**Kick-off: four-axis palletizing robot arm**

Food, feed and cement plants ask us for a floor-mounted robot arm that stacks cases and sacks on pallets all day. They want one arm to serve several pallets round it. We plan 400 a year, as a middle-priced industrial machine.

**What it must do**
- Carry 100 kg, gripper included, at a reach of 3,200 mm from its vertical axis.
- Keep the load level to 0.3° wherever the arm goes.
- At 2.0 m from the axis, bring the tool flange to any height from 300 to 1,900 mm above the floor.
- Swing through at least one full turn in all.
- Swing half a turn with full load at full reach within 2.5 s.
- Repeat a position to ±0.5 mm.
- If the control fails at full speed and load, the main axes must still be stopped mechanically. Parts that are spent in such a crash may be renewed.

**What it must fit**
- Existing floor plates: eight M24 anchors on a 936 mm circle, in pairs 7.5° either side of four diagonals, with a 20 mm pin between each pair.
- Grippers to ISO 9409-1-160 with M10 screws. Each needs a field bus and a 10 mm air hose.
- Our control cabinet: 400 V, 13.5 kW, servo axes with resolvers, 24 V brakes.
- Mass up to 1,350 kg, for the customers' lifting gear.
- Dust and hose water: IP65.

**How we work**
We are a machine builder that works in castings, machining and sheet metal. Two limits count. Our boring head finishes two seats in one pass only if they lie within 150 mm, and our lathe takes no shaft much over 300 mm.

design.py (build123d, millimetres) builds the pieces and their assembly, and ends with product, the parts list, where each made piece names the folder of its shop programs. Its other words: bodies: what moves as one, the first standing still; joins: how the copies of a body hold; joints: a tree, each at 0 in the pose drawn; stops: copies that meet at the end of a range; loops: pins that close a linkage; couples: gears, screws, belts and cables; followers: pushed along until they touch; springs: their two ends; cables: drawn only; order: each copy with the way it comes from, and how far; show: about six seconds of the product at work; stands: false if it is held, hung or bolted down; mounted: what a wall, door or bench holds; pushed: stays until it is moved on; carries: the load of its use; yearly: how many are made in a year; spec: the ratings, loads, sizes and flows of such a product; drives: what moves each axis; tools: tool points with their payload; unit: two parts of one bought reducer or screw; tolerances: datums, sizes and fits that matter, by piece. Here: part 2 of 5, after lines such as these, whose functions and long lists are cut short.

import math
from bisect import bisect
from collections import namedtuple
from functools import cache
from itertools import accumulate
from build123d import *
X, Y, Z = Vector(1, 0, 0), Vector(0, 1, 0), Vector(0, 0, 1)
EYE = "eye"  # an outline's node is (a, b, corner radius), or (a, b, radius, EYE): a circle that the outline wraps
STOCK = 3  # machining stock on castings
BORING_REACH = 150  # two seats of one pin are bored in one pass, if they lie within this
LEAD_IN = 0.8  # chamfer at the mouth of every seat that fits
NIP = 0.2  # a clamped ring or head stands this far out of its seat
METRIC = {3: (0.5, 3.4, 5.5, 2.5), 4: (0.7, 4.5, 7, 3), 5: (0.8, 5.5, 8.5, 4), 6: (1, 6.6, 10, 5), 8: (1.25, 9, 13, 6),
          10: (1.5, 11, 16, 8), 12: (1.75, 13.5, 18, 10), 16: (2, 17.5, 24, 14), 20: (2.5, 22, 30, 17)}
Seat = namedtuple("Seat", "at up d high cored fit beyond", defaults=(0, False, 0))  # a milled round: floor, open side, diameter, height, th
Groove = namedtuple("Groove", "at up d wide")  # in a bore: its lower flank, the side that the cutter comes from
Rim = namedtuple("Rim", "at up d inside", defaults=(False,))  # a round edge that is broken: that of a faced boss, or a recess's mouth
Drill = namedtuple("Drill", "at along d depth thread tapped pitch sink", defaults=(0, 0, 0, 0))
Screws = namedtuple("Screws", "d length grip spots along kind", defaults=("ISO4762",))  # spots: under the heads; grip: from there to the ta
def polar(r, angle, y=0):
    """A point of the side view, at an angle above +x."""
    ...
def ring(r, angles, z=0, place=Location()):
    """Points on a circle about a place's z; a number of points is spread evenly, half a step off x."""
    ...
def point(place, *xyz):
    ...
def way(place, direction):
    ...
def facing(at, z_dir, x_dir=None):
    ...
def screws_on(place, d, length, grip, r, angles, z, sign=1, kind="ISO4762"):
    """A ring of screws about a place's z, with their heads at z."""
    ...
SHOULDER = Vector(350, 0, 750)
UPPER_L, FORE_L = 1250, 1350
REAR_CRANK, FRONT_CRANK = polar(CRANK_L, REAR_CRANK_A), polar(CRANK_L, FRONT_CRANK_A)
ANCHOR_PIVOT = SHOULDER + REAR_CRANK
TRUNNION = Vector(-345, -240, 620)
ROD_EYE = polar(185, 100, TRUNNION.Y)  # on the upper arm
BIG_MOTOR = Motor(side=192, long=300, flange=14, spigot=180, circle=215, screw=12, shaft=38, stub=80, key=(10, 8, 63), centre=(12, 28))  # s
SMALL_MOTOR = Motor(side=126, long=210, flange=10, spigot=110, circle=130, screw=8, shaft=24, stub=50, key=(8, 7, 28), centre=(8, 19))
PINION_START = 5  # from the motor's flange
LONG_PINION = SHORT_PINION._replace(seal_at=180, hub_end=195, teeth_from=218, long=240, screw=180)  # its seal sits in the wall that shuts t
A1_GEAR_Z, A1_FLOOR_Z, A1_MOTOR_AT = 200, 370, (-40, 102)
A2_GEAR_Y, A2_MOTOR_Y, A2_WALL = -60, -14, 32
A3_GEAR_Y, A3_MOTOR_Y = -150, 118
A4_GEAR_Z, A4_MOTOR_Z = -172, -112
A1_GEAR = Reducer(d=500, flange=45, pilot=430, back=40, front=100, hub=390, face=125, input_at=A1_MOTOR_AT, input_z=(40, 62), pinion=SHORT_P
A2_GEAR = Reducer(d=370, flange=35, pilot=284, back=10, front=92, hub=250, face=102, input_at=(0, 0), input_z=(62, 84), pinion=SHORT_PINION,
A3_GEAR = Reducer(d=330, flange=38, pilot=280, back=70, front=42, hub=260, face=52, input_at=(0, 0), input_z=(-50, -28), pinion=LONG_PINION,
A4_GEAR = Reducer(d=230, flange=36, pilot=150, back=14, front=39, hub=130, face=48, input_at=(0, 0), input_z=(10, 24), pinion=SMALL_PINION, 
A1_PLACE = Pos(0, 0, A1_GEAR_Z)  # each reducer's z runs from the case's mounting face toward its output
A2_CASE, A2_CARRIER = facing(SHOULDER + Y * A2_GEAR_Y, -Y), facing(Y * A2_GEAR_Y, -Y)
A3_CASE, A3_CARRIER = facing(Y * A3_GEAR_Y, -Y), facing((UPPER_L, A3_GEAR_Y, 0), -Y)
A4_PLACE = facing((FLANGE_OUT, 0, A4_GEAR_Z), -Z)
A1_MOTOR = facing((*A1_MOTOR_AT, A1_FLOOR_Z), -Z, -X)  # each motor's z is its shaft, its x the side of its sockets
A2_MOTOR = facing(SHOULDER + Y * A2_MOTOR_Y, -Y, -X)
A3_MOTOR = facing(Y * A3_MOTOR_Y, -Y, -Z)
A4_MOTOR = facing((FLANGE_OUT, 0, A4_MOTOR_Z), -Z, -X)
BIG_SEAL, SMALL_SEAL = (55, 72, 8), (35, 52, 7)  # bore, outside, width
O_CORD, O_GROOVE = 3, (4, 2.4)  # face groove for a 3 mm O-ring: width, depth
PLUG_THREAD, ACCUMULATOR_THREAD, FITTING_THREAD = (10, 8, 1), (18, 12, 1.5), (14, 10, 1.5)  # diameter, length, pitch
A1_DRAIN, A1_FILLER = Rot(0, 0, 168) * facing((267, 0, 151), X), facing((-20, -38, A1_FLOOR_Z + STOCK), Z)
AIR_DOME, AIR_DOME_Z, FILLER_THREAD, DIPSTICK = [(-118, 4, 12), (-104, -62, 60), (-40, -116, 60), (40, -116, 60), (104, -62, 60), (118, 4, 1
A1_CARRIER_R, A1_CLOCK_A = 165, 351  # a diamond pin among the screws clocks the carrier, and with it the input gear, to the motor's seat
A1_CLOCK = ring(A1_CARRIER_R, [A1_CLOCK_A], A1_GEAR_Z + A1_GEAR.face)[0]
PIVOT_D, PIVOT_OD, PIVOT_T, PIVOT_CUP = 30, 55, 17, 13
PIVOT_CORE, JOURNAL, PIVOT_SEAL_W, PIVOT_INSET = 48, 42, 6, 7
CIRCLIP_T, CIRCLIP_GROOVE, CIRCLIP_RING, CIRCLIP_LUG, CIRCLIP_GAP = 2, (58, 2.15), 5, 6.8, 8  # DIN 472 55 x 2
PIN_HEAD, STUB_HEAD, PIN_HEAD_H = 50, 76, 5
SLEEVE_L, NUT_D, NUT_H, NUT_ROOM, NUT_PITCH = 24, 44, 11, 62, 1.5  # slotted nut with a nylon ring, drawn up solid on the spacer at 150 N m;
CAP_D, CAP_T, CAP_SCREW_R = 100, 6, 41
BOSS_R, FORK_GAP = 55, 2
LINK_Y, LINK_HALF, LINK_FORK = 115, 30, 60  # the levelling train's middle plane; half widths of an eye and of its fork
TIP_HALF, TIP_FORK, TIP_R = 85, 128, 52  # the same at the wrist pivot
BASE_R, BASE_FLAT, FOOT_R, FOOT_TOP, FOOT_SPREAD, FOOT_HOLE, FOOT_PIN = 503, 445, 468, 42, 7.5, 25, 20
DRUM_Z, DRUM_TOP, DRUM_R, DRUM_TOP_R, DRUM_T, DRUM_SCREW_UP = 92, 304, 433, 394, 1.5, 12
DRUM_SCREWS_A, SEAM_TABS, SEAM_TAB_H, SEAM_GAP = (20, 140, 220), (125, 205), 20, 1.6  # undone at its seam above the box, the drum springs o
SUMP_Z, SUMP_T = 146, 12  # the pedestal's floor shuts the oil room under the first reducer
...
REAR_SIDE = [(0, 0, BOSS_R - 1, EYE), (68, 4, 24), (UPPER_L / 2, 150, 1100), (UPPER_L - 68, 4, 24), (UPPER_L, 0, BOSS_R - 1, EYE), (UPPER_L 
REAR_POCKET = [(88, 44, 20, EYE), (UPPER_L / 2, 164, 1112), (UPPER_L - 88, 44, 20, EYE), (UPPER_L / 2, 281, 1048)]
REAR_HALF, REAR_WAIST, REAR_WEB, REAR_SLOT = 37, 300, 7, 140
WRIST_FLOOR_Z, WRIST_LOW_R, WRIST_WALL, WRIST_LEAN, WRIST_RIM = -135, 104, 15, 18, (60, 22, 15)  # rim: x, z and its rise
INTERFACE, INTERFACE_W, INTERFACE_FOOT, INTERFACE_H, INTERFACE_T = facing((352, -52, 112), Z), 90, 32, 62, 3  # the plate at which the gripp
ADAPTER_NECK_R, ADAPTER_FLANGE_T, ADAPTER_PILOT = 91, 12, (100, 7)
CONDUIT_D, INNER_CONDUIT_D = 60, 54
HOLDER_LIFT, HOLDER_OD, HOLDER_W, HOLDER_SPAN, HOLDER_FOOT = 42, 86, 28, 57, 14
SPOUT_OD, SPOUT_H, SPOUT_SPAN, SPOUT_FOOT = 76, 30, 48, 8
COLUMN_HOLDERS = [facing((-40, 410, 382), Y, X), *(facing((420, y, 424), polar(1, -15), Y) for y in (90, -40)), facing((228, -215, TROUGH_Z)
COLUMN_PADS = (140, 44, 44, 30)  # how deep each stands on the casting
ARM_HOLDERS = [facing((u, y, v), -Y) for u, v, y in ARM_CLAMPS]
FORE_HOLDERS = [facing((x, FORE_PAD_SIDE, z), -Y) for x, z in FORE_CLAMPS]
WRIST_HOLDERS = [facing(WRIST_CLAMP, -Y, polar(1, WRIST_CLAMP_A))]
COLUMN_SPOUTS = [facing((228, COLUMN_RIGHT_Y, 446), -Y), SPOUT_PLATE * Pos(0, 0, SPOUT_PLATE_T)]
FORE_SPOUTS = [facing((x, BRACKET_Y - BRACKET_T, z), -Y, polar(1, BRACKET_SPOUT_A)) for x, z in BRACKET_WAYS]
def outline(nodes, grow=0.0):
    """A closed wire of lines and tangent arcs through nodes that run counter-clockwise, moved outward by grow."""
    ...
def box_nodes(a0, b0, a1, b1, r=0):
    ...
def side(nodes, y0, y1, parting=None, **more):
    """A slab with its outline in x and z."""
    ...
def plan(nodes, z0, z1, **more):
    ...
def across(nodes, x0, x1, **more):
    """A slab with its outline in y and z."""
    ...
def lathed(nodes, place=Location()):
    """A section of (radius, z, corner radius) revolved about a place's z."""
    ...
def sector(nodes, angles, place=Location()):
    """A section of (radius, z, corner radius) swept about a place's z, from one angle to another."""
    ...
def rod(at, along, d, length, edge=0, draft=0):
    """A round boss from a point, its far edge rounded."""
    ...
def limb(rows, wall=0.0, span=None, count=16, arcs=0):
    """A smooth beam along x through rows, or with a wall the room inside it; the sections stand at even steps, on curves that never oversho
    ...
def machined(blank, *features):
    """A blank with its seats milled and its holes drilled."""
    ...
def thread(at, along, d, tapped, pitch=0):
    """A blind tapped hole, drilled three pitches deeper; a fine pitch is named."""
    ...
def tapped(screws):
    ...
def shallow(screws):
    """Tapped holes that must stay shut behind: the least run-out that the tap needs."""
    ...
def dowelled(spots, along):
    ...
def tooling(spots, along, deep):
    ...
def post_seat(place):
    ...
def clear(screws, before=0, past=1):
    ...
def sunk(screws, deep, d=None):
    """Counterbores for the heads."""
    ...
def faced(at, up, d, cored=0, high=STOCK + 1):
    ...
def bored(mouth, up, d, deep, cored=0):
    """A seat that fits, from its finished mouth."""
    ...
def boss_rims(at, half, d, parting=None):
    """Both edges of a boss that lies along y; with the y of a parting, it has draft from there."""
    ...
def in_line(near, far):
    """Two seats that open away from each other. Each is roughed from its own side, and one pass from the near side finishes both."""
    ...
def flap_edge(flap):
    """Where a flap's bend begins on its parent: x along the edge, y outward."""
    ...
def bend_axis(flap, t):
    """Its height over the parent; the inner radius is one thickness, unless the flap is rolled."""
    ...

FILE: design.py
def bent(flap, t):
    """A flap's place on its parent."""
    return flap_edge(flap) * Pos(0, 0, bend_axis(flap, t)) * Rot(flap.angle, 0, 0) * Pos(0, 0, -bend_axis(flap, t))


def sheet(flap, t):
    """A piece of sheet with its flaps. A face is an outline or a radius; a hole is an outline or (x, y, diameter)."""
    with BuildPart() as piece:
        add(plan(flap.nodes, 0, t) if isinstance(flap.nodes, list) else rod((0, 0, 0), Z, 2 * flap.nodes, t))
        for hole in flap.holes:
            add(plan(hole, 0, t) if isinstance(hole, list) else rod((*hole[:2], 0), Z, hole[2], t), mode=Mode.SUBTRACT)
        for child in flap.flaps:
            cut_face = Plane.XZ * Face(outline(box_nodes(0, 0, math.dist(*child.edge), t)))
            axis = Axis((0, 0, bend_axis(child, t)), X if child.angle > 0 else -X)
            add([Solid.revolve(cut_face, abs(child.angle), axis).moved(flap_edge(child)), sheet(child, t).moved(bent(child, t))])
    return piece.part


def turned(shape):
    inner = shape.inner or [(0, shape.outer[0][1]), (0, shape.outer[-1][1])]
    return lathed([*shape.outer, *reversed(inner)])


def steps(*rounds, start=0, ends=(LEAD_IN, LEAD_IN), inside=False):
    """A turned contour from (diameter, z at its end) steps, with a chamfer at each end, and at the end of a step that names one. A chamfer is one size, or (across, along)."""
    points, sign = [], 1 if inside else -1
    for k, (d, end, *own) in enumerate(rounds):
        chamfers = (0 if k else ends[0], ends[1] if k == len(rounds) - 1 else (*own, 0)[0])
        (a0, l0), (a1, l1) = (c if isinstance(c, tuple) else (c, c) for c in chamfers)
        points += [*([(d / 2 + sign * a0, start)] if a0 else []), (d / 2, start + l0), (d / 2, end - l1), *([(d / 2 + sign * a1, end)] if a1 else [])]
        start = end
    return points


# ======== Fastenings, each in the coordinates of its link ========

def motor_screws(place, motor, length):
    return screws_on(place, motor.screw, length, motor.flange, motor.circle / 2, 4, -motor.flange)


def foot_screws(places, span, foot, length, axis=Y):
    """The two screws of each conduit holder or spout; those of one set may point different ways."""
    return [Screws(8, length, foot, [point(p, axis * (span * s) + Z * foot) for s in (1, -1)], way(p, -Z)) for p in places]


def cap_places(at, half):
    """The right cap clamps the pin's head."""
    return [facing(at - Y * (half + NIP), -Y), facing(at + Y * half, Y)]


def cap_screws(places):
    return [screws_on(p, 5, 16, CAP_T, CAP_SCREW_R, (0, 90, 180, 270), CAP_T, -1, "ISO10642") for p in places]


def each(sets, how):
    return [feature for screws in sets for feature in how(screws)]


THIRDS = lambda *offsets: [a + b for a in (0, 120, 240) for b in offsets]
A1_CASE_R = 234
A1_CASE_SCREWS = screws_on(A1_PLACE, 12, 65, A1_GEAR.flange, A1_CASE_R, 24, A1_GEAR.flange, -1)
A1_CARRIER_SCREWS = screws_on(A1_PLACE, 16, 170, 147, A1_CARRIER_R, [a + A1_CLOCK_A for a in THIRDS(20, 36, 52, 68, 84, 100)], A1_GEAR.face - 147)
A2_CASE_SCREWS = screws_on(A2_CASE, 12, 65, A2_MOTOR_Y - A2_GEAR_Y, 157, 24, A2_GEAR_Y - A2_MOTOR_Y)
A2_CARRIER_SCREWS = screws_on(A2_CARRIER, 16, 120, 88, 98, THIRDS(-40, -20, 0, 20, 40), A2_GEAR.face - 88)  # two diameters of thread in the light alloy
A3_CASE_SCREWS = screws_on(A3_CASE, 10, 60, A3_GEAR.flange, 154, 24, A3_GEAR.flange, -1)
HEAD_GRIP = A3_GEAR_Y - A3_GEAR.face - HEAD_FLOOR_Y + HARD_WASHER[16][2]
A3_INNER_SCREWS = screws_on(A3_CARRIER, 16, 70, HEAD_GRIP, 92, THIRDS(-36, -18, 0, 18, 36), A3_GEAR.face + HEAD_GRIP, -1)
A3_OUTER_SCREWS = screws_on(A3_CARRIER, 12, 65, HEAD_GRIP, 113, THIRDS(-27, -9, 9, 27), A3_GEAR.face + HEAD_GRIP, -1)
A4_RING = screws_on(A4_PLACE, 8, 30, ADAPTER_FLANGE_T, 104, 16, -ADAPTER_FLANGE_T)
A4_CASE_SCREWS = A4_RING._replace(spots=A4_RING.spots[:7] + A4_RING.spots[9:])
GAUGE_BRACKET_SCREWS = Screws(8, 35, ADAPTER_FLANGE_T + GAUGE_BRACKET[1], [p + Z * GAUGE_BRACKET[1] for p in A4_RING.spots[7:9]], -Z)
TOOL_GRIP, TOOL_CLOCK = 19, Vector(38, 0, A4_GEAR.face)  # a dowel clocks the flange on its carrier
A4_CARRIER_SCREWS = screws_on(A4_PLACE, 12, 35, TOOL_GRIP, 38, 8, A4_GEAR.face + TOOL_GRIP, -1)
ADAPTER_SCREWS = screws_on(A4_MOTOR, 8, 35, A4_MOTOR_Z - WRIST_FLOOR_Z, 76, [a + b for a in range(0, 360, 90) for b in (-16, 0, 16)], 0)
A1_MOTOR_SCREWS, A2_MOTOR_SCREWS = motor_screws(A1_MOTOR, BIG_MOTOR, 30), motor_screws(A2_MOTOR, BIG_MOTOR, 30)
A3_MOTOR_SCREWS, A4_MOTOR_SCREWS = motor_screws(A3_MOTOR, BIG_MOTOR, 30), motor_screws(A4_MOTOR, SMALL_MOTOR, 20)
MOTOR_FLANGE_SCREWS = screws_on(A3_MOTOR, 10, 50, A3_MOTOR_Y - FORE_PAD_Y, 104, [a + b for a in range(0, 360, 90) for b in (-15, 15)], 0, 1, "ISO10642")
CLAMP_RING, INNER_RING = facing(Y * SLIM_Y, -Y), facing(Y * (SLIM_Y + SLIM_W), Y)
INNER_RING_SCREWS = screws_on(INNER_RING, 4, 16, INNER_RING_T, 123, 12, INNER_RING_T, -1)
CLAMP_RING_SCREWS = screws_on(CLAMP_RING, 6, 20, CLAMP_RING_T, 147.5, 8, CLAMP_RING_T, -1, "ISO10642")
ANCHOR_GRIP = ANCHOR_TOE_T + HARD_WASHER[16][2]
ANCHOR_SCREWS = Screws(16, 50, ANCHOR_GRIP, [p + Z * ANCHOR_GRIP for p in (*(Vector(ANCHOR_LUG_X, y, z) for y, z in ANCHOR_LEGS), ANCHOR_TOE)], -Z)
CHEEK_SCREWS = Screws(12, 90, SHELF_Z - SHELF_UNDER, [Vector(x, sum(SHELF_Y) / 2 - 3, SHELF_UNDER) for x in CHEEK_SCREWS_X], Z)
WASHER_T = 3
LIFT_BOLTS = [Screws(20, 25, WASHER_T, [Vector(x, SHELF_Y[0] - SHELF_PAD_OUT - WASHER_T, SHELF_BOLT_Z) for x in SHELF_BOLTS_X], Y),
              Screws(20, 25, WASHER_T, [Vector(x, COLUMN_LEFT_Y + RIB_OUT + WASHER_T, LIFT_Z) for x in COLUMN_RIBS], -Y)]
LOOP_CLIP_SCREWS = [Screws(8, 16, LOOP_CLIP_SIZE[1], [point(p, LOOP_CLIP_SIZE[2], 0, LOOP_CLIP_SIZE[1])], way(p, -Z)) for p in LOOP_CLIPS]
GUIDE_LEGS = [(s, Rot(0, 0, 90 + s * GUIDE_LEG_A) * Pos(0, 0, GUIDE_FOOT_Z)) for s in (-1, 1)]  # each foot points toward the other
GUIDE_SCREWS = Screws(8, 20, GUIDE_FOOT[2], [point(GUIDE * leg, GUIDE_SCREW[0], -s * GUIDE_SCREW[1], GUIDE_FOOT[2]) for s, leg in GUIDE_LEGS], -Z)
SPOUT_PLATE_SCREWS = Screws(6, 12, SPOUT_PLATE_T, [point(SPOUT_PLATE, a * (SPOUT_PLATE_H / 2 - 12), b * (SPOUT_PLATE_W / 2 - 12), SPOUT_PLATE_T) for a in (-1, 1) for b in (-1, 1)], -Y)
GAUGE_PLATE_SCREWS = screws_on(GAUGE_PLATE, 5, 20, GAUGE_PLATE_T, GAUGE_PLATE_SPAN, (0, 180), GAUGE_PLATE_T, -1)
INTERFACE_SCREWS = Screws(6, 16, INTERFACE_T, [point(INTERFACE, 14, y, INTERFACE_T) for y in (-22, 22)], -Z)
BRACKET_SCREWS = Screws(8, 20, BRACKET_T, [Vector(x, BRACKET_Y - BRACKET_T, z) for x, z in BRACKET_POSTS], Y)
STOP_BAR_SCREWS = Screws(12, 120, STOP_BAR_L, [point(STOP_BAR_PLACE, 0, a * STOP_BAR_HOLE, b * STOP_BAR_HOLE) for a in (-1, 1) for b in (-1, 1)], Y)
TRUNNION_SCREWS = [Screws(8, 80, TRUNNION_L - TRUNNION_SINK[1], [up * (CAN_HALF - TRUNNION_SEAT + TRUNNION_L - TRUNNION_SINK[1])], -up) for up in (Y, -Y)]
EYE_PIN_SCREWS = Screws(12, 140, EYE_PIN_Y[1] - EYE_PIN_Y[0], [Vector(ROD_EYE.X, EYE_PIN_Y[0], ROD_EYE.Z)], Y)
COLUMN_HOLDER_SCREWS, ARM_HOLDER_SCREWS, FORE_HOLDER_SCREWS, WRIST_HOLDER_SCREWS = (
    foot_screws(places, HOLDER_SPAN, HOLDER_FOOT, 25) for places in (COLUMN_HOLDERS, ARM_HOLDERS, FORE_HOLDERS, WRIST_HOLDERS))
COLUMN_SPOUT_SCREWS = [s._replace(grip=SPOUT_FOOT + t) for s, t in zip(foot_screws(COLUMN_SPOUTS, SPOUT_SPAN, SPOUT_FOOT, 20, X), (0, SPOUT_PLATE_T))]
FORE_SPOUT_SCREWS = foot_screws(FORE_SPOUTS, SPOUT_SPAN, SPOUT_FOOT, 16, X)
LINK_PIVOTS = [Y * LINK_Y, Vector(UPPER_L, LINK_Y, 0)]
LINK_CAPS, WRIST_CAPS = [p for at in LINK_PIVOTS for p in cap_places(at, LINK_FORK)], cap_places(Vector(), TIP_FORK)
LINK_CAP_SCREWS, WRIST_CAP_SCREWS = cap_screws(LINK_CAPS), cap_screws(WRIST_CAPS)
DRUM_LEAN = math.degrees(math.atan2(DRUM_R - DRUM_TOP_R, DRUM_TOP - DRUM_Z))
DRUM_SCREW_PLACES = [Rot(0, 0, a) * Pos(DRUM_R, 0, DRUM_Z) * Rot(0, -DRUM_LEAN, 0) * Pos(DRUM_T, 0, DRUM_SCREW_UP) for a in DRUM_SCREWS_A]
DRUM_SCREWS = [Screws(6, 12, DRUM_T, [p.position], way(p, -X), "ISO7380") for p in DRUM_SCREW_PLACES]
BOX_SCREWS = Screws(6, 16, BOX_T, [Vector(-BASE_FLAT - BOX_T, s * (BOX_W / 2 + 16), z) for s in (-1, 1) for z in (22, 47)], X)
EARTH_SCREWS = Screws(6, 12, TERMINAL_T, [point(EARTH, Z * TERMINAL_T)], X)
REAR_COVER_SCREWS = Screws(6, 12, COVER_T, [point(REAR_COVER, s * (REAR_COVER_W / 2 + 12), k * 90, REAR_COVER_DEEP - COVER_T) for s in (-1, 1) for k in (-1, 1)], way(REAR_COVER, Z))
CAN_AXIS = facing((0, 0, 0), X, Y)
CAN_SCREWS = [screws_on(CAN_AXIS, 12, 45, CAN_PLATE, CAN_RIB_R, 4, x + s * CAN_PLATE, -s) for x, s in ((CAN_FRONT, 1), (CAN_REAR, -1))]
LID_SCREWS = screws_on(CAN_AXIS, 6, 14, CAN_LID_T, CAN_LID_R - 13, 6, CAN_REAR - CAN_PLATE - CAN_LID_T)
BLOCK_SCREWS = Screws(8, 35, CAN_PLATE, [Vector(CAN_FRONT + CAN_PLATE, y, z) for y in (-32, 32) for z in (-56, 56)], -X)
TIE_GRIP = BARREL_L + 16
TIE_RODS = Screws(8, 340, TIE_GRIP, [Vector(BLOCK_X - TIE_GRIP, y, z) for y in (-TIE_AT, TIE_AT) for z in (-TIE_AT, TIE_AT)], X, "ROD")
ROD_END, PISTON_GRIP = -ROD_EYE_L - ROD_L, PISTON_L - PISTON_SEAT - PISTON_RECESS + HARD_WASHER[16][2]
PISTON_SCREWS = Screws(16, 40, PISTON_GRIP, [X * (ROD_END - PISTON_GRIP)], X)
STUD_L = 50  # M20 stud between the rod and its eye, whose milled faces are drawn together at 320 N m: 100 kN, against a pull of 36 at most


def port(place, size, through=0):
    """The tapped hole for a stud that stands at a place: blind, or drilled on through so much metal."""
    d, length, pitch = (*size, 0)[:3]
    hole = thread(place.position, way(place, -Z), d, length + math.ceil(2 * (pitch or METRIC[d][0])), pitch)
    return hole._replace(depth=through) if through else hole


# ======== Castings: each is its blank, less its seats and holes ========

def circlip_groove(back, up):
    """For the circlip behind a cup whose back lies at a point."""
    return Groove(back - up * CIRCLIP_T, up, *CIRCLIP_GROOVE)


def eye_seats(at, half, near):
    """An eye for two taper roller bearings and their seals, bored right through from the near side; the far side only adds its lead-in and groove."""
    return [*(faced(at + up * half, up, 2 * BOSS_R + 4) for up in (-Y, Y)), bored(at + near * half, near, PIVOT_OD, 2 * half + 0.5), bored(at - near * half, -near, PIVOT_OD, STOCK, PIVOT_OD),
            *(circlip_groove(at + up * (half - PIVOT_INSET - PIVOT_T), up) for up in (-Y, Y))]


def long_eye_seats(at, half):
    """An eye that is too long to bore through: the cups lie on shoulders."""
    return [seat for up in (-Y, Y) for seat in (faced(at + up * half, up, 2 * BOSS_R + 4, PIVOT_CORE), bored(at + up * half, up, PIVOT_OD, PIVOT_INSET + PIVOT_T, PIVOT_CORE))]

def fork_seats(at, half, fork):
    """A fork for a pin: its head lies in the right cheek, its sleeve and nut in the left. A narrow fork is bored through from the left."""
    cheek, nut = fork - half - FORK_GAP + 0.5, fork - half - SLEEVE_L + PIVOT_INSET + 2
    bores = bored(at + Y * (fork - nut), Y, JOURNAL, cheek - nut), bored(at - Y * (fork - PIN_HEAD_H), -Y, JOURNAL, cheek - PIN_HEAD_H)
    return [*(faced(at + up * fork, up, 2 * BOSS_R + 4) for up in (-Y, Y)), Seat(at - Y * (fork - PIN_HEAD_H), -Y, PIN_HEAD + 0.4, PIN_HEAD_H), Seat(at + Y * (fork - nut), Y, NUT_ROOM, nut),
            *(in_line(*bores) if 2 * fork < BORING_REACH else bores)]


def stub_seats(at):
    """A boss that carries the top link's pin."""
    right, left = at + Y * (LINK_Y - LINK_HALF), at + Y * (LINK_Y + LINK_HALF)
    return [faced(right, -Y, 2 * BOSS_R + 4), faced(left, Y, 2 * BOSS_R + 4), Seat(right + Y * PIN_HEAD_H, -Y, STUB_HEAD + 1, PIN_HEAD_H),
            bored(right + Y * PIN_HEAD_H, -Y, JOURNAL, 2 * LINK_HALF - PIN_HEAD_H + 0.5)]


def stub_rims(at, parting=None):
    """The same boss's edges, and the mouth of the recess for the pin's head."""
    return [*boss_rims(at + Y * LINK_Y, LINK_HALF, 2 * BOSS_R + 2, parting), Rim(at + Y * (LINK_Y - LINK_HALF), -Y, STUB_HEAD + 1, True)]


def motor_seats(place, motor, seal, wall):
    """Face, spigot bore (H7) and seal bore for a motor."""
    at, up = place.position, way(place, -Z)
    return [faced(at, up, motor.side * 1.34, seal[0]), bored(at, up, motor.spigot, PINION_START, seal[0]), bored(at - up * PINION_START, up, seal[1], seal[2], seal[0]),
            Seat(at - up * (wall + 0.5), up, seal[0] + 8, wall + 0.5 - PINION_START - seal[2], seal[0])]


def pilot_seats(mouth, up, pilot, cored):
    """The seat of a pilot that has an O-ring round its root."""
    (d, long), floor = pilot, mouth - up * O_GROOVE[1]
    return [Seat(floor, up, d + 2 * O_GROOVE[0], O_GROOVE[1], cored), bored(floor, up, d, long + 0.5 - O_GROOVE[1], cored)]


def core_plug_seats(places, wall, d):
    return [Seat(point(p, 0, 0, -wall - 3), way(p, Z), d, wall + 9, d - 6) for p in places]


def pads(sets, deep, d=30, edge=3):
    """Round bosses under sets of screws."""
    return [rod(p + s.along * (s.grip + deep), -s.along, d + deep * 0.1, deep, edge, 2.8) for s in sets for p in s.spots]


def dog_post(s):
    """A post of the base, whose sloping face carries a buffer."""
    (thick, top, heel), seat, floor = DOG_POST, point(DOG_FRAME.inverse() * A1_STOPS[1], 0, 0, 0), 24 - DOG_PIVOT.Z
    top -= DOG_PIVOT.Z
    face = lambda z: seat.X + (z - seat.Z) * math.tan(math.radians(DOG_SWING))
    post = plan(box_nodes(face(floor), -thick / 2 - 4, heel, thick / 2 + 4, 6), floor, top, to=box_nodes(face(top), -thick / 2, heel - 14, thick / 2, 6))
    return post.moved(DOG_FRAME * Rot(0, 0, 90 - 90 * s))


def loop_clip_pad(place):
    return plan(box_nodes(-20, -18, LOOP_CLIP_SIZE[2] + 14, 18, 6), -8, 0, draft=5).moved(place)


def guide_foot(s):
    (_, outer, wall, _), (deep, wide, _) = GUIDE_LEG, GUIDE_FOOT
    near, far = sorted((s * wall / 2, -s * wide))
    return box_nodes(outer - deep, near, outer, far, 2)


@cache
def base_blank():
    (wide, thick, top), slot, floor = DOG_CHEEK, DOG_T / 2 + DOG_PLAY, 28 - DOG_PIVOT.Z
    with BuildPart() as base:
        add(lathed(BASE_SECTION))
        add(plan(box_nodes(-DOG_PAD[0] / 2, -slot - DOG_PAD[1], DOG_PAD[0] / 2, -slot + 4, 8), 6 - DOG_PIVOT.Z, SUMP_Z - 6 - DOG_PIVOT.Z, draft=-2).moved(DOG_FRAME) & rod((0, 0, 0), Z, 528, SUMP_Z))
        add(plan(box_nodes(-170, -slot, 170, slot, 6), floor, floor + 160, draft=-1).moved(DOG_FRAME), mode=Mode.SUBTRACT)
        add([plan(box_nodes(-wide / 2, slot, wide / 2, slot + thick + 1, 6), floor - 4, top - DOG_PIVOT.Z, draft=1).moved(DOG_FRAME), dog_post(-1), dog_post(1)])
        add(rod(A1_ZERO.position - Z * 130, Z, 42, 130 + STOCK, draft=DRAFT) - rod((0, 0, 0), Z, 516, SUMP_Z - 6))
        add([loop_clip_pad(LOOP_CLIPS[0]), *(plan(guide_foot(s), -8, 0, grow=2, draft=5).moved(GUIDE * leg) for s, leg in GUIDE_LEGS)])
        for angle in range(45, 360, 90):
            add(plan([(425, -120, 8), (BASE_R, -142, 0), (BASE_R + 20, 0, 0), (BASE_R, 142, 0), (425, 120, 8)], 7, -STOCK, draft=5).rotate(Axis.Z, angle) & rod(Z * 7, -Z, 2 * BASE_R - 2, 12, draft=5))
            add(plan([(444, -104, 22), (540, -124, 22), (540, 124, 22), (444, 104, 22)], FOOT_TOP, 110, draft=-6, edge=(5, 0)).rotate(Axis.Z, angle) - rod(Z * 30, Z, 2 * 448, 90, draft=6), mode=Mode.SUBTRACT)
        for s in (-1, 1):
            add(across([(s * y, z, 0) for y, z in ((BASE_FLAT + 3, -10), (600, -10), (600, 90), (BASE_FLAT - 1, 90))][::s], -400, 400), mode=Mode.SUBTRACT)
        add(across(box_nodes(-300, -10, 300, 100), -600, -BASE_FLAT), mode=Mode.SUBTRACT)
        add(across(box_nodes(-BASE_WINDOW[0] / 2, BASE_WINDOW[1], BASE_WINDOW[0] / 2, BASE_WINDOW[2], 14), -460, -395), mode=Mode.SUBTRACT)
    return base.part


BASE_SEATS = [*(faced(p, -Z, 300) for p in ring(464, 4)), faced(Z * A1_GEAR_Z, Z, 530, 422), bored(Z * A1_GEAR_Z, Z, A1_GEAR.pilot, 42, 416), faced(A1_ZERO.position, Z, 42),
              *(Seat(p, Z, FOOT_SEAT[0], DRUM_Z + 1 - FOOT_SEAT[1]) for p in ring(FOOT_R, [a + s * FOOT_SPREAD for a in range(45, 360, 90) for s in (-1, 1)], FOOT_SEAT[1]))]
FOOT_HOLES = [Drill(p, -Z, d, FOOT_TOP + STOCK + 1) for off, d in ((-FOOT_SPREAD, FOOT_HOLE), (0, FOOT_PIN), (FOOT_SPREAD, FOOT_HOLE))
              for p in ring(FOOT_R, [a + off for a in range(45, 360, 90)], FOOT_TOP)]
BASE_TOOLING = tooling(BASE_DRAINS, -Z, 24)
DOG_PIN_AT = DOG_FRAME * facing(Y * (DOG_T / 2 + DOG_PLAY + DOG_CHEEK[1] - DOG_PIN[1]), Y)  # drilled and pressed in from inside the pedestal
BASE_HOLES = [*FOOT_HOLES, *tapped(A1_CASE_SCREWS), *each([BOX_SCREWS, EARTH_SCREWS, LOOP_CLIP_SCREWS[0], GUIDE_SCREWS, *DRUM_SCREWS], tapped), port(A1_DRAIN, PLUG_THREAD, 60), post_seat(A1_ZERO),
              *(port(p, BUFFER_STUD) for p in A1_STOPS), Drill(point(DOG_PIN_AT, 0, 0, -4), way(DOG_PIN_AT, Z), DOG_PIN[0], DOG_PIN[1] + 6)]


def make_base():
    return machined(base_blank(), BASE_TOOLING, BASE_SEATS, BASE_HOLES)


@cache
def column_blank():
    right, left, wall, behind = COLUMN_RIGHT_Y, COLUMN_LEFT_Y, COLUMN_WALL, A2_GEAR_Y - A2_MOTOR_Y + A2_WALL
    funnel = lambda r, tip: [(SHOULDER.X, SHOULDER.Z, r, EYE), (*FUNNEL_TIP[:2], tip, EYE)]
    funnel_room = lambda grow, y0, y1: side(funnel(226, 52), y0, y1, to=funnel(196, 52), grow=grow)
    corner = lambda grow: plan(COLUMN_LOW, 330, 560, to=COLUMN_HIGH, grow=grow) + plan(COLUMN_HIGH, 560, 1100, grow=grow)
    feet = [plan(box_nodes(ANCHOR_LUG_X - 22, y - ANCHOR_LEG_W / 2, ANCHOR_LEG_X + 48, y + ANCHOR_LEG_W / 2, 10), z - 48, z + STOCK) for y, z in ANCHOR_LEGS]
    stops = [[(p.X, p.Z, 3) for p in (SHOULDER + polar(r, a) + polar(s * ahead, a + 90) for r, ahead in STOP_BLOCK[::s])] for s, a in STOP_ENDS]
    with BuildPart() as well:  # the room between the walls, in which the first motor stands
        add(side(COLUMN_RIGHT, right + wall, left - wall, to=COLUMN_LEFT, grow=-wall - 1))
        add(corner(-wall), mode=Mode.INTERSECT)
        add(plan(WELL, 560, 1100))
        add(funnel_room(15, right, left + 1), mode=Mode.SUBTRACT)
    with BuildPart() as dome:  # the wing on the right
        add(lathed(DOME_SECTION))
        add(plan(DOME_PLAN, 300, 500), mode=Mode.INTERSECT)
        add(plan(TROUGH, TROUGH_Z - 2, 500), mode=Mode.SUBTRACT)
    with BuildPart() as shelf:
        add(side(SHELF, SHELF_Y[0], right - 14))
        add(plan(box_nodes(0, -500, 500, 0), 300, 500) - rod(Z * 300, Z, 2 * LIP_R[1], 200), mode=Mode.SUBTRACT)
        add([rod(Z * 300, Z, 2 * LIP_R[0], 200), plan(LIP_INSIDE, 300, 500)], mode=Mode.SUBTRACT)
    with BuildPart() as column:
        add(side(COLUMN_RIGHT, right, left, to=COLUMN_LEFT, edge=(6, 18)))
        add(corner(0), mode=Mode.INTERSECT)
        crown = column.part.bounding_box().max.Z  # the toe pad is cast this high: the column stands on both while its deck is milled
        add(well.part, mode=Mode.SUBTRACT)
        add([lathed(DECK_SECTION), dome.part])
        add([shelf.part, across(CRADLE, *CRADLE_X)])
        add(lathed(WING_POCKET) & plan(WING_PLAN, 300, 500), mode=Mode.SUBTRACT)
        add(side(LEDGE, left - 4, left + 42, edge=(0, 0)) & rod(Z * 330, Z, 812, 100))
        add([side(pocket, left + 20, left + 44, edge=(3, 0)) for pocket in LEDGE_POCKETS], mode=Mode.SUBTRACT)
        add([side(box_nodes(x - RIB_W / 2, RIB_Z[0], x + RIB_W / 2, RIB_Z[1], 26), left - wall - 12, left + RIB_OUT, edge=(5, 5)) for x in COLUMN_RIBS])
        add([*(rod((x, left, RIB_BOSS_Z), Y, RIB_BOSS[0], RIB_OUT + RIB_BOSS[1], 2) for x in COLUMN_RIBS), side(SPOUT_PAD, left - wall + 2, left + RIB_OUT, edge=(0, 4))])
        add([side([(x - SHELF_PAD_R, SHELF_Z - 1, 0), (x, SHELF_BOLT_Z - 4, SHELF_PAD_R, EYE), (x + SHELF_PAD_R, SHELF_Z - 1, 0)], SHELF_Y[0] + 2, SHELF_Y[0] - SHELF_PAD_OUT, edge=(0, 2)) for x in SHELF_BOLTS_X])
        add(side(MARK_PAD, SHELF_Y[0] + 2, SHELF_Y[0] - SHELF_PAD_OUT))
        add([plan(box_nodes(396, -w / 2, r, w / 2, 8), z0, z1).rotate(Axis.Z, a) for a, w, r, z0, z1 in RIM_LUGS])
        add(plan(NAME_PAD, -12, 0, edge=(0, 3)).moved(Pos(SHOULDER) * Rot(0, 90 - NAME_PAD_A, 0) * Pos(0, 0, NAME_PAD_R) * Rot(-NAME_PAD_TILT, 0, 0)))
        add([*feet, plan(TOE_PAD, crown, 870, draft=-1.5), rod(A2_ZERO.position + Y * 34, -Y, 46, 34, 3, 3), rod(point(A1_GAUGE, 0, 0, 4), -Z, 56, 22, 4, 3)])
        add(rod(point(A1_GAUGE, 0, 0, 20), -Z, 36, 20, 3, 5), mode=Mode.SUBTRACT)
        add([plan([(-9, s * STOP_PIN_BOSS[1], STOP_PIN_BOSS[0], EYE) for s in (-1, 1)], STOP_PIN_SEAT + 6, -STOCK, edge=(0, 3)).moved(STOP_PIN_PLACE),
             *(plan(web, 31, STOP_PIN_SEAT + 2).moved(STOP_PIN_PLACE) for web in STOP_PIN_WEBS)])
        add(loop_clip_pad(LOOP_CLIPS[1]))
        add([rod((TRUNNION.X, right - STOCK, TRUNNION.Z), Y, 100, 52, 8), *(side(nodes, right + 30, STOP_Y - BUFFER_D / 2 - 0.5) for nodes in stops)])
        add([plan(box_nodes(-16, -70, 16, 70, 6), 0, -deep).moved(place) - rod(Z * 290, Z, 800, 50) for place, deep in zip(COLUMN_HOLDERS, COLUMN_PADS)])
        add(plan(box_nodes(-48, -70, 48, 70, 12), 0, -14).moved(COLUMN_HOLDERS[0]))
        add([funnel_room(0, A2_MOTOR_Y + STOCK, left - FUNNEL_LIP), side(funnel(FUNNEL_R, FUNNEL_TIP[2]), left - FUNNEL_LIP - 1, left + 1)], mode=Mode.SUBTRACT)
        add(side(funnel(FUNNEL_R, FUNNEL_TIP[2]), left - 7, left + 1, to=funnel(FUNNEL_R + 8, FUNNEL_TIP[2] + 8)), mode=Mode.SUBTRACT)
        add(lathed([(0, behind), (133, behind), (138, behind + 5), (138, STOCK), (183, STOCK), (184, 40), (0, 40)], A2_CASE) + rod(A2_MOTOR.position + Y * 10, -Y, BIG_SEAL[0], 50), mode=Mode.SUBTRACT)
        add([rod(A1_MOTOR.position + Z * 10, -Z, BIG_SEAL[0], 60), rod(FUNNEL_WAY + X * 10, -X, FUNNEL_WAY_D, 70), plan(AIR_DOME, *AIR_DOME_Z, edge=(0, 6), draft=3)], mode=Mode.SUBTRACT)
        add(lathed([(0, -31), (DECK_WAY_D / 2 + 16, -31), (DECK_WAY_D / 2, -17, 14), (DECK_WAY_D / 2, -8, 5), (DECK_WAY_D / 2 + 6, 2), (0, 2)], Pos(DECK_WAY)), mode=Mode.SUBTRACT)
        add([rod(point(p, 0, 0, 2), way(p, -Z), CONDUIT_D, wall + 16) for p in COLUMN_SPOUTS], mode=Mode.SUBTRACT)
        add(plan(box_nodes(-80, -90, 80, 90, 25), REAR_COVER_DEEP - 5, REAR_COVER_DEEP + 30).moved(REAR_COVER), mode=Mode.SUBTRACT)
        add(lathed([(0, A1_FLOOR_Z + STOCK + 1), (226, A1_FLOOR_Z + STOCK + 1), (146, 446, 40), (0, 446)])
            & plan(box_nodes(-135, -400, 140, right + wall + 8, 8), 300, 500), mode=Mode.SUBTRACT)
    return column.part


ANCHOR_FOOT_X = ANCHOR_LEG_X - 20
WALL_TRUNNION = Vector(TRUNNION.X, COLUMN_RIGHT_Y, TRUNNION.Z)
DECK_RIM, TOE_SEAT = Z * 319, faced(ANCHOR_TOE + X * 30, Z, 136, high=24)
COLUMN_SEATS = [faced(DECK_RIM, -Z, 450, 382), bored(DECK_RIM, -Z, A1_GEAR.hub, A1_GEAR_Z + A1_GEAR.face - DECK_RIM.Z, 250),
                faced(STOP_PIN, -Z, 130), bored(STOP_PIN, -Z, STOP_PIN_D, STOP_PIN_SEAT), *motor_seats(A1_MOTOR, BIG_MOTOR, BIG_SEAL, 45), *(faced((ANCHOR_FOOT_X, y, z), Z, 146, high=30) for y, z in ANCHOR_LEGS),
                *(faced((x, sum(SHELF_Y) / 2, SHELF_Z), Z, 130) for x in (-175, -280, -385)),
                faced(A2_CASE.position, -Y, A2_GEAR.d + 14, 276, A2_GEAR_Y - COLUMN_RIGHT_Y + 1), bored(A2_CASE.position, -Y, A2_GEAR.pilot, A2_GEAR.back + 2, 270),
                faced(WALL_TRUNNION, -Y, 104), bored(WALL_TRUNNION, -Y, BALL_SEAT, BALL_RING_W), Seat(WALL_TRUNNION + Y * 50, -Y, BALL_SPHERE + 3, 50 - BALL_RING_W),
                *sunk(A2_CASE_SCREWS, STOCK + 1, 22), *motor_seats(A2_MOTOR, BIG_MOTOR, BIG_SEAL, A2_WALL)]
COLUMN_TOOLING = [*tooling(DECK_DRAINS, -Z, 42), *tooling(WALL_HOLES, Y, COLUMN_WALL + 6)]
COLUMN_DOWELS = dowelled([A1_CLOCK], Z)
COLUMN_HOLES = [*tapped(A1_CARRIER_SCREWS), *tapped(A1_MOTOR_SCREWS), *clear(A2_CASE_SCREWS), *shallow(A2_MOTOR_SCREWS), *tapped(ANCHOR_SCREWS), *dowelled(CHEEK_DOWELS + ANCHOR_DOWELS, -Z),
                *clear(CHEEK_SCREWS), *each([*LIFT_BOLTS, *COLUMN_HOLDER_SCREWS, *COLUMN_SPOUT_SCREWS, SPOUT_PLATE_SCREWS, LOOP_CLIP_SCREWS[1]], tapped), *shallow(REAR_COVER_SCREWS),
                post_seat(A2_ZERO), *(port(p, BUFFER_STUD) for p in A2_STOPS), port(A1_GAUGE, GAUGE_THREAD, 22), port(A1_FILLER, FILLER_THREAD, 24),
                Drill(ring(A1_CASE_R, [DRIVER_WAY], A1_FLOOR_Z + STOCK)[0], -Z, DRIVER_WAY_D, 58)]


def make_column():
    return machined(column_blank(), COLUMN_TOOLING, [*COLUMN_SEATS, TOE_SEAT], COLUMN_DOWELS, COLUMN_HOLES)


@cache
def anchor_blank():
    (left_y, left_z), (right_y, right_z), w = *ANCHOR_LEGS, ANCHOR_LEG_W / 2 - 1
    arch = [(right_y - w, right_z - STOCK, 0), (right_y + w, right_z - STOCK, 0), (right_y + w, 850, 60), (LINK_Y, 905, 90), (left_y - w, 840, 60), (left_y - w, left_z - STOCK, 0),
            (left_y + w, left_z - STOCK, 0), (left_y + w, 890, 70), (LINK_Y + 34, 940, 30), (LINK_Y - 34, 940, 30), (right_y - w, 895, 70)]
    with BuildPart() as anchor:
        add(side(ANCHOR_SIDE, right_y - w - 1, left_y + w + 1))
        add(across(arch, -300, 20), mode=Mode.INTERSECT)
        back = [face for face in anchor.faces() if face.normal_at().X < -0.2]
        fillet([edge for face in back for edge in face.edges() if edge.center().Z > right_z and sum(edge in other.edges() for other in back) == 1], ANCHOR_EDGE)
        add(side(ANCHOR_ARM, LINK_Y - LINK_HALF + 2, LINK_Y + LINK_HALF - 2))
        add(rod(ANCHOR_PIVOT + Y * (LINK_Y - LINK_HALF - STOCK), Y, 2 * BOSS_R - 2, 2 * (LINK_HALF + STOCK)))
        add(plan([(ANCHOR_TOE.X, LINK_Y, 27, EYE), (100, LINK_Y + 27, 0), (100, LINK_Y - 27, 0)], ANCHOR_TOE.Z - STOCK, ANCHOR_TOE.Z + ANCHOR_TOE_T))
        add([plan([(ANCHOR_LUG_X, y, w - 1, EYE), (-230, y - w + 1, 0), (-230, y + w - 1, 0)], z - STOCK, z + ANCHOR_TOE_T) for y, z in ANCHOR_LEGS])
        pocket = [(-8, 993, 19, EYE), (62, 992, 6, EYE)]
        add([side(pocket, LINK_Y + s * 9, LINK_Y + s * (LINK_HALF + 1), edge=(3, 0)) for s in (-1, 1)], mode=Mode.SUBTRACT)
    return anchor.part


ANCHOR_SEATS = [*(faced((ANCHOR_FOOT_X, y, z), -Z, 146) for y, z in ANCHOR_LEGS), faced(ANCHOR_TOE - X * 12, -Z, 100), *eye_seats(ANCHOR_PIVOT + Y * LINK_Y, LINK_HALF, Y)]
ANCHOR_TOOLING = tooling(ANCHOR_CLAMPING, Y, 19)
ANCHOR_HOLES = [*clear(ANCHOR_SCREWS), *dowelled(ANCHOR_DOWELS, Z)]


def make_link_anchor():
    return machined(anchor_blank(), ANCHOR_TOOLING, ANCHOR_SEATS, ANCHOR_HOLES)

@cache
def cheek_blank():
    with BuildPart() as cheek:
        add(side(CHEEK, SHELF_Y[1], SHELF_Y[0], draft=DRAFT))
        add(rod((TRUNNION.X, SHELF_Y[1], TRUNNION.Z), Y, CHEEK_PAD_D, STOCK, draft=10))
        add(side(CHEEK_NOTCH, SHELF_Y[0] + 7, SHELF_Y[0] - 1, draft=-5), mode=Mode.SUBTRACT)
    return cheek.part


CHEEK_IN, CHEEK_OUT = (Vector(TRUNNION.X, y, TRUNNION.Z) for y in reversed(SHELF_Y))
CHEEK_SEATS = [faced(CHEEK_IN, Y, CHEEK_PAD_D + 2), bored(CHEEK_IN, Y, BALL_SEAT, BALL_RING_W), bored(CHEEK_OUT, -Y, *TRUNNION_CAP), Seat(CHEEK_IN - Y * 21, -Y, BALL_SPHERE + 3, 11),
               *(faced((x, sum(SHELF_Y) / 2, SHELF_Z), -Z, 130) for x in (-385, -285, -185))]
CHEEK_FOOT_HOLES, CHEEK_HOLES = [*tapped(CHEEK_SCREWS), *dowelled(CHEEK_DOWELS, Z)], [port(CHEEK_PLUG, PLUG_THREAD)]


def make_counterbalance_cheek():
    return machined(cheek_blank(), CHEEK_SEATS, CHEEK_FOOT_HOLES, CHEEK_HOLES)


@cache
def upper_arm_blank():
    eye, head = Vector(ROD_EYE.X, 0, ROD_EYE.Z), X * UPPER_L
    carrier_y, gauge = A2_GEAR_Y - A2_GEAR.face, A3_GAUGE.position
    root = head + (gauge - head) * 0.72
    hub = [(0, HUB_Y), (HUB_R, HUB_Y, 12), (HUB_R, HUB_SKIRT[1], 3), (HUB_SKIRT[0], HUB_SKIRT[1], 3), (HUB_SKIRT[0], carrier_y - 14, 8), (144, carrier_y - 14, 6),
           (136, carrier_y + 5 + STOCK), (121, carrier_y + 5 + STOCK), (121, carrier_y + STOCK), (70, carrier_y + STOCK), (66, carrier_y - 18, 6), (0, carrier_y - 18)]
    face_y = A3_GEAR_Y - A3_GEAR.face
    crown = [(0, HEAD_Y), (HEAD_R, HEAD_Y, 9), (HEAD_R, face_y - 14, 4), (141, face_y - 6), (141, face_y + 4 + STOCK), (126, face_y + 4 + STOCK), (126, face_y + STOCK),
             (66, face_y + STOCK), (62, face_y - 14, 4), (0, face_y - 14)]
    rib = side(SHIELD_RIB, -420, -100)
    with BuildPart() as arm:
        add(limb(ARM_ROWS))
        add(side(SHIELD_EDGE, -420, -100) - (rib - side(SHIELD_EDGE, -420, HUB_Y + 1, edge=(0, SHIELD_COVE))), mode=Mode.SUBTRACT)
        add(side(HEAD_BLEND, HEAD_Y + 5, face_y - 22, edge=(8, 8)))
        add(across(OPEN_PAD, -STOP_BAR / 2, STOP_BAR / 2, edge=(3, 3)).moved(OPEN_PAD_PLACE))
        add(limb(ARM_ROWS, ARM_WALL, (-50, 1112)) - [rib, *(plan(NOTCH_BACKING, *(s * z for z in NOTCH_BACKING_Z)) for s in (-1, 1))], mode=Mode.SUBTRACT)
        add(rod(Y * -100, -Y, 2 * HUB_R - 12, -HUB_Y - 102), mode=Mode.SUBTRACT)
        add(rod(head + Y * (face_y + 10), -Y, 2 * HEAD_R - 20, 30), mode=Mode.SUBTRACT)
        add([lathed(hub, facing((0, 0, 0), Y)), lathed(crown, facing(head, Y))])
        add([plan(HEAD_RIB, -HEAD_RIB_W / 2, HEAD_RIB_W / 2, edge=(2, 2)).moved(Pos(head) * Rot(0, -a, 0)) for a in HEAD_RIBS_A])
        web = [(eye.X, eye.Z, EAR_R, EYE), (20, 70, 10), (120, 70, 10), (110, 150, 20)]
        add(side(web, EARS_Y[0], HUB_Y + 40, edge=(8, 0)))
        add(rod(eye + Y * (HUB_Y + 20), Y, 56, EARS_Y[1] - HUB_Y - 20, 4) - rod(Y * -100, -Y, 2 * HUB_SKIRT[0], 66))
        add(side([(eye.X, eye.Z, 62, EYE), (110, 250, 0), (-120, 300, 0), (-120, 60, 0)], ROD_EYE.Y - EAR_SLOT / 2, ROD_EYE.Y + EAR_SLOT / 2, edge=(EAR_COVE, EAR_COVE)), mode=Mode.SUBTRACT)
        add(side(EAR_POCKET, EARS_Y[0] + 17, HUB_Y - 2), mode=Mode.SUBTRACT)
        add([*pads(ARM_HOLDER_SCREWS[1:3], 44), *pads(ARM_HOLDER_SCREWS[3:], 56)])
        add([plan(box_nodes(-24, s * HOLDER_SPAN - 22, 24, s * HOLDER_SPAN + 22, 7), -44, 0, edge=(0, 3)).moved(ARM_HOLDERS[0]) for s in (-1, 1)])
        add([lathed([(0, -40), (20, -40), (18, -5, 2), (12, -5), (12, 0, 1.5), (0, 0)], facing((u, y, v), -Y)) for u, v, y in ARM_BOSSES])
        add(side(GAUGE_LUG, GAUGE_PLATE.position.Y, A2_GAUGE.position.Y + GAUGE_LUG_T, edge=(4, 4)))
        add(side([(gauge.X, gauge.Z, 15, EYE), (root.X, root.Z, 24, EYE)], gauge.Y, gauge.Y + GAUGE_LUG_T - 6, edge=(3, 3)))
        add(side(box_nodes(HUB_SKIRT[0] + 2, -STOP_LUG_W / 2, STOP_R + 24, STOP_LUG_W / 2, 6), HUB_Y + 24, STOP_LUG_Y).rotate(Axis.Y, -STOP_LUG_A))
        add((across(STOP_LUG_FOOT, 170, STOP_R + 20) & side([(170, -90, 0), (STOP_R + 18, -STOP_LUG_W / 2, 10), (STOP_R + 18, STOP_LUG_W / 2, 10), (170, 90, 0)], HUB_Y, -140)).rotate(Axis.Y, -STOP_LUG_A)
            - rod(Y * -100, -Y, 2 * HUB_SKIRT[0] + 8, 120))
        add(rod(head + Y * (HEAD_FLOOR_Y - STOCK), -Y, 2 * HEAD_RECESS_R, 120, draft=-1), mode=Mode.SUBTRACT)
        add(side(ARM_NOTCH, ARM_CLAMPS[3][2], -380), mode=Mode.SUBTRACT)
        add(rod(head + Y * (HEAD_FLOOR_Y - STOCK - 1), Y, HEAD_DISH[0], HEAD_DISH[1] + STOCK + 1, 3, 5), mode=Mode.SUBTRACT)
        add([*(rod(point(p, 0, 0, 8), -Y, CORE_HOLE_D - 6, 32) for p in ARM_CORE_HOLES), rod(ARM_HOLE + Y * 8, -Y, ARM_HOLE_D, 32)], mode=Mode.SUBTRACT)
    return arm.part


EAR_FACE = Vector(ROD_EYE.X, EARS_Y[0], ROD_EYE.Z)
EAR_FLOOR = EAR_FACE + Y * EAR_RECESS[1]
HUB_FACE, HEAD_FACE = Y * (A2_GEAR_Y - A2_GEAR.face + 5), Vector(UPPER_L, A3_GEAR_Y - A3_GEAR.face + 4, 0)
UPPER_ARM_SEATS = [faced(HUB_FACE, Y, 276, 242), bored(HUB_FACE, Y, A2_GEAR.hub, 5, 130), faced(HEAD_FACE, Y, 286, 252), bored(HEAD_FACE, Y, A3_GEAR.hub, 4, 124),
                   faced((UPPER_L, HEAD_FLOOR_Y, 0), -Y, 2 * HEAD_RECESS_R - 6, 126), Seat(EAR_FLOOR, -Y, EAR_RECESS[0], EAR_RECESS[1] + EAR_RECESS[2]),
                   bored(EAR_FLOOR, -Y, BALL_D, EYE_PIN_Y[1] - EAR_FLOOR.Y), *core_plug_seats(ARM_CORE_HOLES, ARM_WALL, CORE_HOLE_D)]
UPPER_ARM_TOOLING = tooling(ARM_DRAINS, Y, 36)
UPPER_ARM_HOLES = [*shallow(A2_CARRIER_SCREWS), *clear(A3_INNER_SCREWS), *clear(A3_OUTER_SCREWS), *each(ARM_HOLDER_SCREWS, tapped),
                   *tapped(EYE_PIN_SCREWS), port(A3_GAUGE, GAUGE_THREAD, GAUGE_LUG_T + 1), port(OPEN_BUFFER, BUFFER_STUD),
                   Drill(GAUGE_PLATE.position, Y, METRIC[GAUGE_THREAD[0]][1], GAUGE_LUG_T), *tapped(GAUGE_PLATE_SCREWS)]


def make_upper_arm():
    return machined(upper_arm_blank(), UPPER_ARM_TOOLING, UPPER_ARM_SEATS, UPPER_ARM_HOLES)


FORE_BEAM = [(x, under, over, -half, half, (6, 6), 0) for x, under, over, half in FORE_ROWS]
STOP_BAR_SECTION = box_nodes(-STOP_BAR / 2, -STOP_BAR / 2, STOP_BAR / 2, STOP_BAR / 2, 3)
A3_SEAL_Y = A3_MOTOR_Y - LONG_PINION.seal_at - BIG_SEAL[2]


@cache
def forearm_blank():
    r, wall, right, left = FORE_HUB_R, FORE_HUB_WALL, A3_GEAR_Y - STOCK, FORE_HUB_LEFT
    hub = [(0, right), (r - 4, right, 8), (r, 0), (r - 2, left, 10), (FORE_PAD_R + 2, left, 3), (FORE_PAD_R, FORE_PAD_Y + STOCK), (0, FORE_PAD_Y + STOCK)]
    wet, dry = OIL_WALL
    oil_room = [(0, right - 1), (137, right - 1), (137, right + 41), (143, right + 47), (143, wet - 3), (140, wet), (52, wet), (48, A3_SEAL_Y - STOCK), (0, A3_SEAL_Y - STOCK)]
    inside = r - wall - 2
    hub_room = [(0, dry + 4), (46, dry + 4), (52, dry), (147, dry), (154, dry - 7), (154, right + 49), (159, right + 44), (inside - 5, right + 44), (inside, right + 49), (inside, left - wall - 7), (inside - 7, left - wall),
                (FORE_PAD_R, left - wall - 4), (FORE_PAD_R - 8, left - 25), (FORE_PILOT[0] / 2 - STOCK, left - 25), (FORE_PILOT[0] / 2 - STOCK, FORE_PAD_Y + 9), (0, FORE_PAD_Y + 9)]
    on_axis, tip, vent_boss = facing((0, 0, 0), Y), X * FORE_L, rod(point(BREATHER, 0, 0, -24), way(BREATHER, Z), 30, 24, 3)
    with BuildPart() as forearm:
        add(limb(FORE_BEAM))
        add([rod(tip, up, 2 * TIP_R + 2, TIP_HALF + STOCK, draft=DRAFT) for up in (-Y, Y)])
        add([side(box_nodes(x - 15, z - 68, x + 15, z + 68, 12), -40, FORE_PAD_SIDE, edge=(0, 3), draft=DRAFT) for x, z in FORE_CLAMPS])
        add([rod((x, -50, z), -Y, 32, -50 - BRACKET_Y, 3, 2.5) for x, z in BRACKET_POSTS])
        add(across(STOP_BAR_SECTION, STOP_BAR_L, STOP_BAR_L - BRACKET_Y - 50, draft=-3.5).moved(STOP_BAR_PLACE))
        posts = [across(STOP_BAR_SECTION, 0, 400, grow=-2).moved(STOP_BAR_PLACE), *(rod((x, -40, z + s * HOLDER_SPAN), -Y, 28, 50) for x, z in FORE_CLAMPS for s in (-1, 1))]
        rims = [rod(p.position, way(p, -Z), CORE_RIM_D, CORE_RIM_T, draft=45) for p in FORE_CORE_HOLES]
        add(limb(FORE_BEAM, FORE_WALL, (60, FORE_L - TIP_R - 4), arcs=6) - posts - rims, mode=Mode.SUBTRACT)
        add([lathed(hub, on_axis), vent_boss, rod(A3_ZERO.position - Y * STOCK, Y, 36, 36, 6)])
        add([side(OPEN_LUG, -OPEN_LUG_W / 2, OPEN_LUG_W / 2, edge=(3, 3)).moved(OPEN_LUG_PLACE), side(CABLE_HORN, *CABLE_HORN_Y, edge=(3, 3)).rotate(Axis.Y, -CABLE_HORN_A)])
        add(sector(box_nodes(CRANK_LUG[0], -CRANK_LUG[2], CRANK_LUG[1], 14 - left, 3), CRANK_LUG_A, facing((0, 0, 0), -Y)))
        add([lathed(oil_room, on_axis), lathed(hub_room, on_axis) - vent_boss], mode=Mode.SUBTRACT)
        add([side(box_nodes(*FORE_CORE_WAY), -46, 46), rod(Y * (wet - 10), Y, BIG_SEAL[0], 40)], mode=Mode.SUBTRACT)
        add([rod(tip - Y * 100, Y, PIVOT_CORE, 200), *(rod(point(p, 0, 0, 8), way(p, -Z), FORE_CORE_D - 6, CORE_RIM_T + 10) for p in FORE_CORE_HOLES)], mode=Mode.SUBTRACT)
    return forearm.part


FOREARM_SEATS = [faced(Y * A3_GEAR_Y, -Y, 2 * FORE_HUB_R, 274), bored(Y * A3_GEAR_Y, -Y, A3_GEAR.pilot, 44, 274), faced(Y * FORE_PAD_Y, Y, 2 * FORE_PAD_R + 4, 164),
                 *pilot_seats(Y * FORE_PAD_Y, Y, FORE_PILOT, 164), *long_eye_seats(X * FORE_L, TIP_HALF), *core_plug_seats(FORE_CORE_HOLES, CORE_RIM_T, FORE_CORE_D), faced(A3_ZERO.position, -Y, 40),
                 faced(Y * A3_SEAL_Y, -Y, 104, BIG_SEAL[0]), bored(Y * A3_SEAL_Y, -Y, *BIG_SEAL[1:], BIG_SEAL[0]), Seat(Y * (OIL_WALL[1] + 5), -Y, BIG_SEAL[0] + 8, 10, BIG_SEAL[0])]
FOREARM_RIMS = [*boss_rims(X * FORE_L, TIP_HALF, 2 * TIP_R + 2, 0), Rim(Y * FORE_PAD_Y, Y, 2 * FORE_PAD_R + 1)]
FOREARM_TOOLING = [*tooling([point(OPEN_LUG_PLACE, -8, -OPEN_LUG_W / 2, -24)], Y, OPEN_LUG_W + 1), *tooling([polar(275, CABLE_HORN_A, CABLE_HORN_Y[0])], Y, 15),
                   *tooling([point(FORE_HOLDERS[1], 0, s * HOLDER_SPAN, 0) for s in (-1, 1)], Y, 45)]  # two of them are tapped afterwards
FOREARM_HOLES = [*tapped(A3_CASE_SCREWS), *tapped(MOTOR_FLANGE_SCREWS), *tapped(BRACKET_SCREWS), *each(FORE_HOLDER_SCREWS, tapped),
                 *tapped(STOP_BAR_SCREWS), port(BREATHER, BREATHER_THREAD, 25), post_seat(A3_ZERO), Drill(LOCK_AT, -Y, LOCK_D, 22)]


def make_forearm():
    return machined(forearm_blank(), FOREARM_TOOLING, FOREARM_SEATS, FOREARM_RIMS, FOREARM_HOLES)


def crank_groove(face):
    """Its sides and ends have draft; the ends meet the lug's top."""
    (inner, outer, floor), lean = CRANK_GROOVE, math.tan(math.radians(DRAFT))
    rim = lambda y, grow: Plane.XZ.offset(-y) * Wire([Edge.make_three_point_arc(*ring(r, (a, (a + b) / 2, b))) if r == to else Edge.make_line(*ring(r, [a]), *ring(to, [b]))
                                                      for (r, a), (to, b) in grow])
    def corners(y):
        grow = (CRANK_LUG[2] - y) * lean
        first, last = (a + s * math.degrees(grow / inner) for a, s in zip(CRANK_GROOVE_A, (-1, 1)))
        spots = [(outer + grow, first), (outer + grow, last), (inner - grow, last), (inner - grow, first)]
        return zip(spots, spots[1:] + spots[:1])
    return Solid.make_loft([rim(y, corners(y)) for y in (face - 1, floor)], ruled=True)


@cache
def crank_blank():
    right, left, parting = LINK_Y - LINK_HALF, LINK_Y + LINK_HALF, CRANK_PARTING
    with BuildPart() as crank:
        add(side(CRANK_SIDE, right + 1, right + 1 + CRANK_T, edge=(3, 8), draft=DRAFT, parting=parting))
        for at, r in ((REAR_CRANK, BOSS_R - 2), (FRONT_CRANK, BOSS_R + 1)):
            add([rod(at + Y * parting, -Y, 2 * r, parting - right + STOCK, draft=DRAFT), rod(at + Y * parting, Y, 2 * r, left - parting + STOCK, draft=DRAFT)])
        add([side(pocket, right - 1, CRANK_POCKET_Y, edge=(0, 3), draft=3) for pocket in CRANK_POCKETS], mode=Mode.SUBTRACT)
        add(crank_groove(right), mode=Mode.SUBTRACT)
        add(lathed([(0, right - 5), (CRANK_BORE / 2 + 1.2, right - 5), (CRANK_BORE / 2, parting), (CRANK_BORE / 2 + 0.5, left + 5), (0, left + 5)], facing((0, 0, 0), Y)), mode=Mode.SUBTRACT)
    return crank.part


CRANK_SEATS = [*eye_seats(REAR_CRANK + Y * LINK_Y, LINK_HALF, -Y), *stub_seats(FRONT_CRANK), Seat(CLAMP_RING.position + Y * NIP, -Y, CLAMP_RING_OD + 1, CLAMP_RING_T + NIP, CRANK_BORE),
               bored(CLAMP_RING.position + Y * NIP, -Y, SLIM_OD, SLIM_W - NIP, CRANK_BORE)]
CRANK_RIMS = [*boss_rims(REAR_CRANK + Y * LINK_Y, LINK_HALF, 2 * BOSS_R - 4, CRANK_PARTING), *stub_rims(FRONT_CRANK, CRANK_PARTING)]
CRANK_HOLES_DRILLED = [*tapped(CLAMP_RING_SCREWS), Drill(LOCK_AT + Y * 35, -Y, LOCK_D, 35), *(Drill(Vector(x, LINK_Y - LINK_HALF, z), Y, CRANK_HOLE_D, 2 * LINK_HALF) for x, z in CRANK_HOLES)]


def make_bell_crank():
    return machined(crank_blank(), CRANK_SEATS, CRANK_RIMS, CRANK_HOLES_DRILLED)


def link_plan(fork, waist, reach):
    """The rear link from above, full width at both forks and slim between them."""
    half = [(-80, fork, 0), (reach[0], fork, 60), (reach[1], waist, 200), (UPPER_L - reach[1], waist, 200), (UPPER_L - reach[0], fork, 60), (UPPER_L + 80, fork, 0)]
    return [*((x, LINK_Y - y, r) for x, y, r in half), *((x, LINK_Y + y, r) for x, y, r in reversed(half))]


REAR_SLOTS = [plan(box_nodes(x0, LINK_Y - LINK_HALF - FORK_GAP, x1, LINK_Y + LINK_HALF + FORK_GAP, 20), -90, 150) for x0, x1 in ((-110, REAR_SLOT), (UPPER_L - REAR_SLOT, UPPER_L + 110))]


@cache
def rear_link_blank():
    with BuildPart() as link:
        add(side(REAR_SIDE, LINK_Y - LINK_FORK, LINK_Y + LINK_FORK, draft=DRAFT, parting=LINK_Y))
        add(plan(link_plan(LINK_FORK - 3, REAR_HALF, (90, REAR_WAIST)), -100, 300), mode=Mode.INTERSECT)
        add([rod(at, up, 2 * BOSS_R + 2, LINK_FORK + STOCK, draft=DRAFT) for at in LINK_PIVOTS for up in (-Y, Y)])
        pockets = side(REAR_POCKET, LINK_Y - LINK_FORK, LINK_Y + LINK_FORK, draft=-3, parting=LINK_Y, grow=-2) - plan(link_plan(LINK_HALF + 14, REAR_WEB, (130, 215)), -100, 300)
        add([pockets, *REAR_SLOTS], mode=Mode.SUBTRACT)
        add([rod((UPPER_L / 2, LINK_Y, 212), up, 26, REAR_HALF + 3, 2, 3) for up in (-Y, Y)])
    return link.part


REAR_LINK_SEATS = [seat for at in LINK_PIVOTS for seat in fork_seats(at, LINK_HALF, LINK_FORK)]
REAR_LINK_RIMS = [rim for at in LINK_PIVOTS for rim in boss_rims(at, LINK_FORK, 2 * BOSS_R + 2, LINK_Y)]
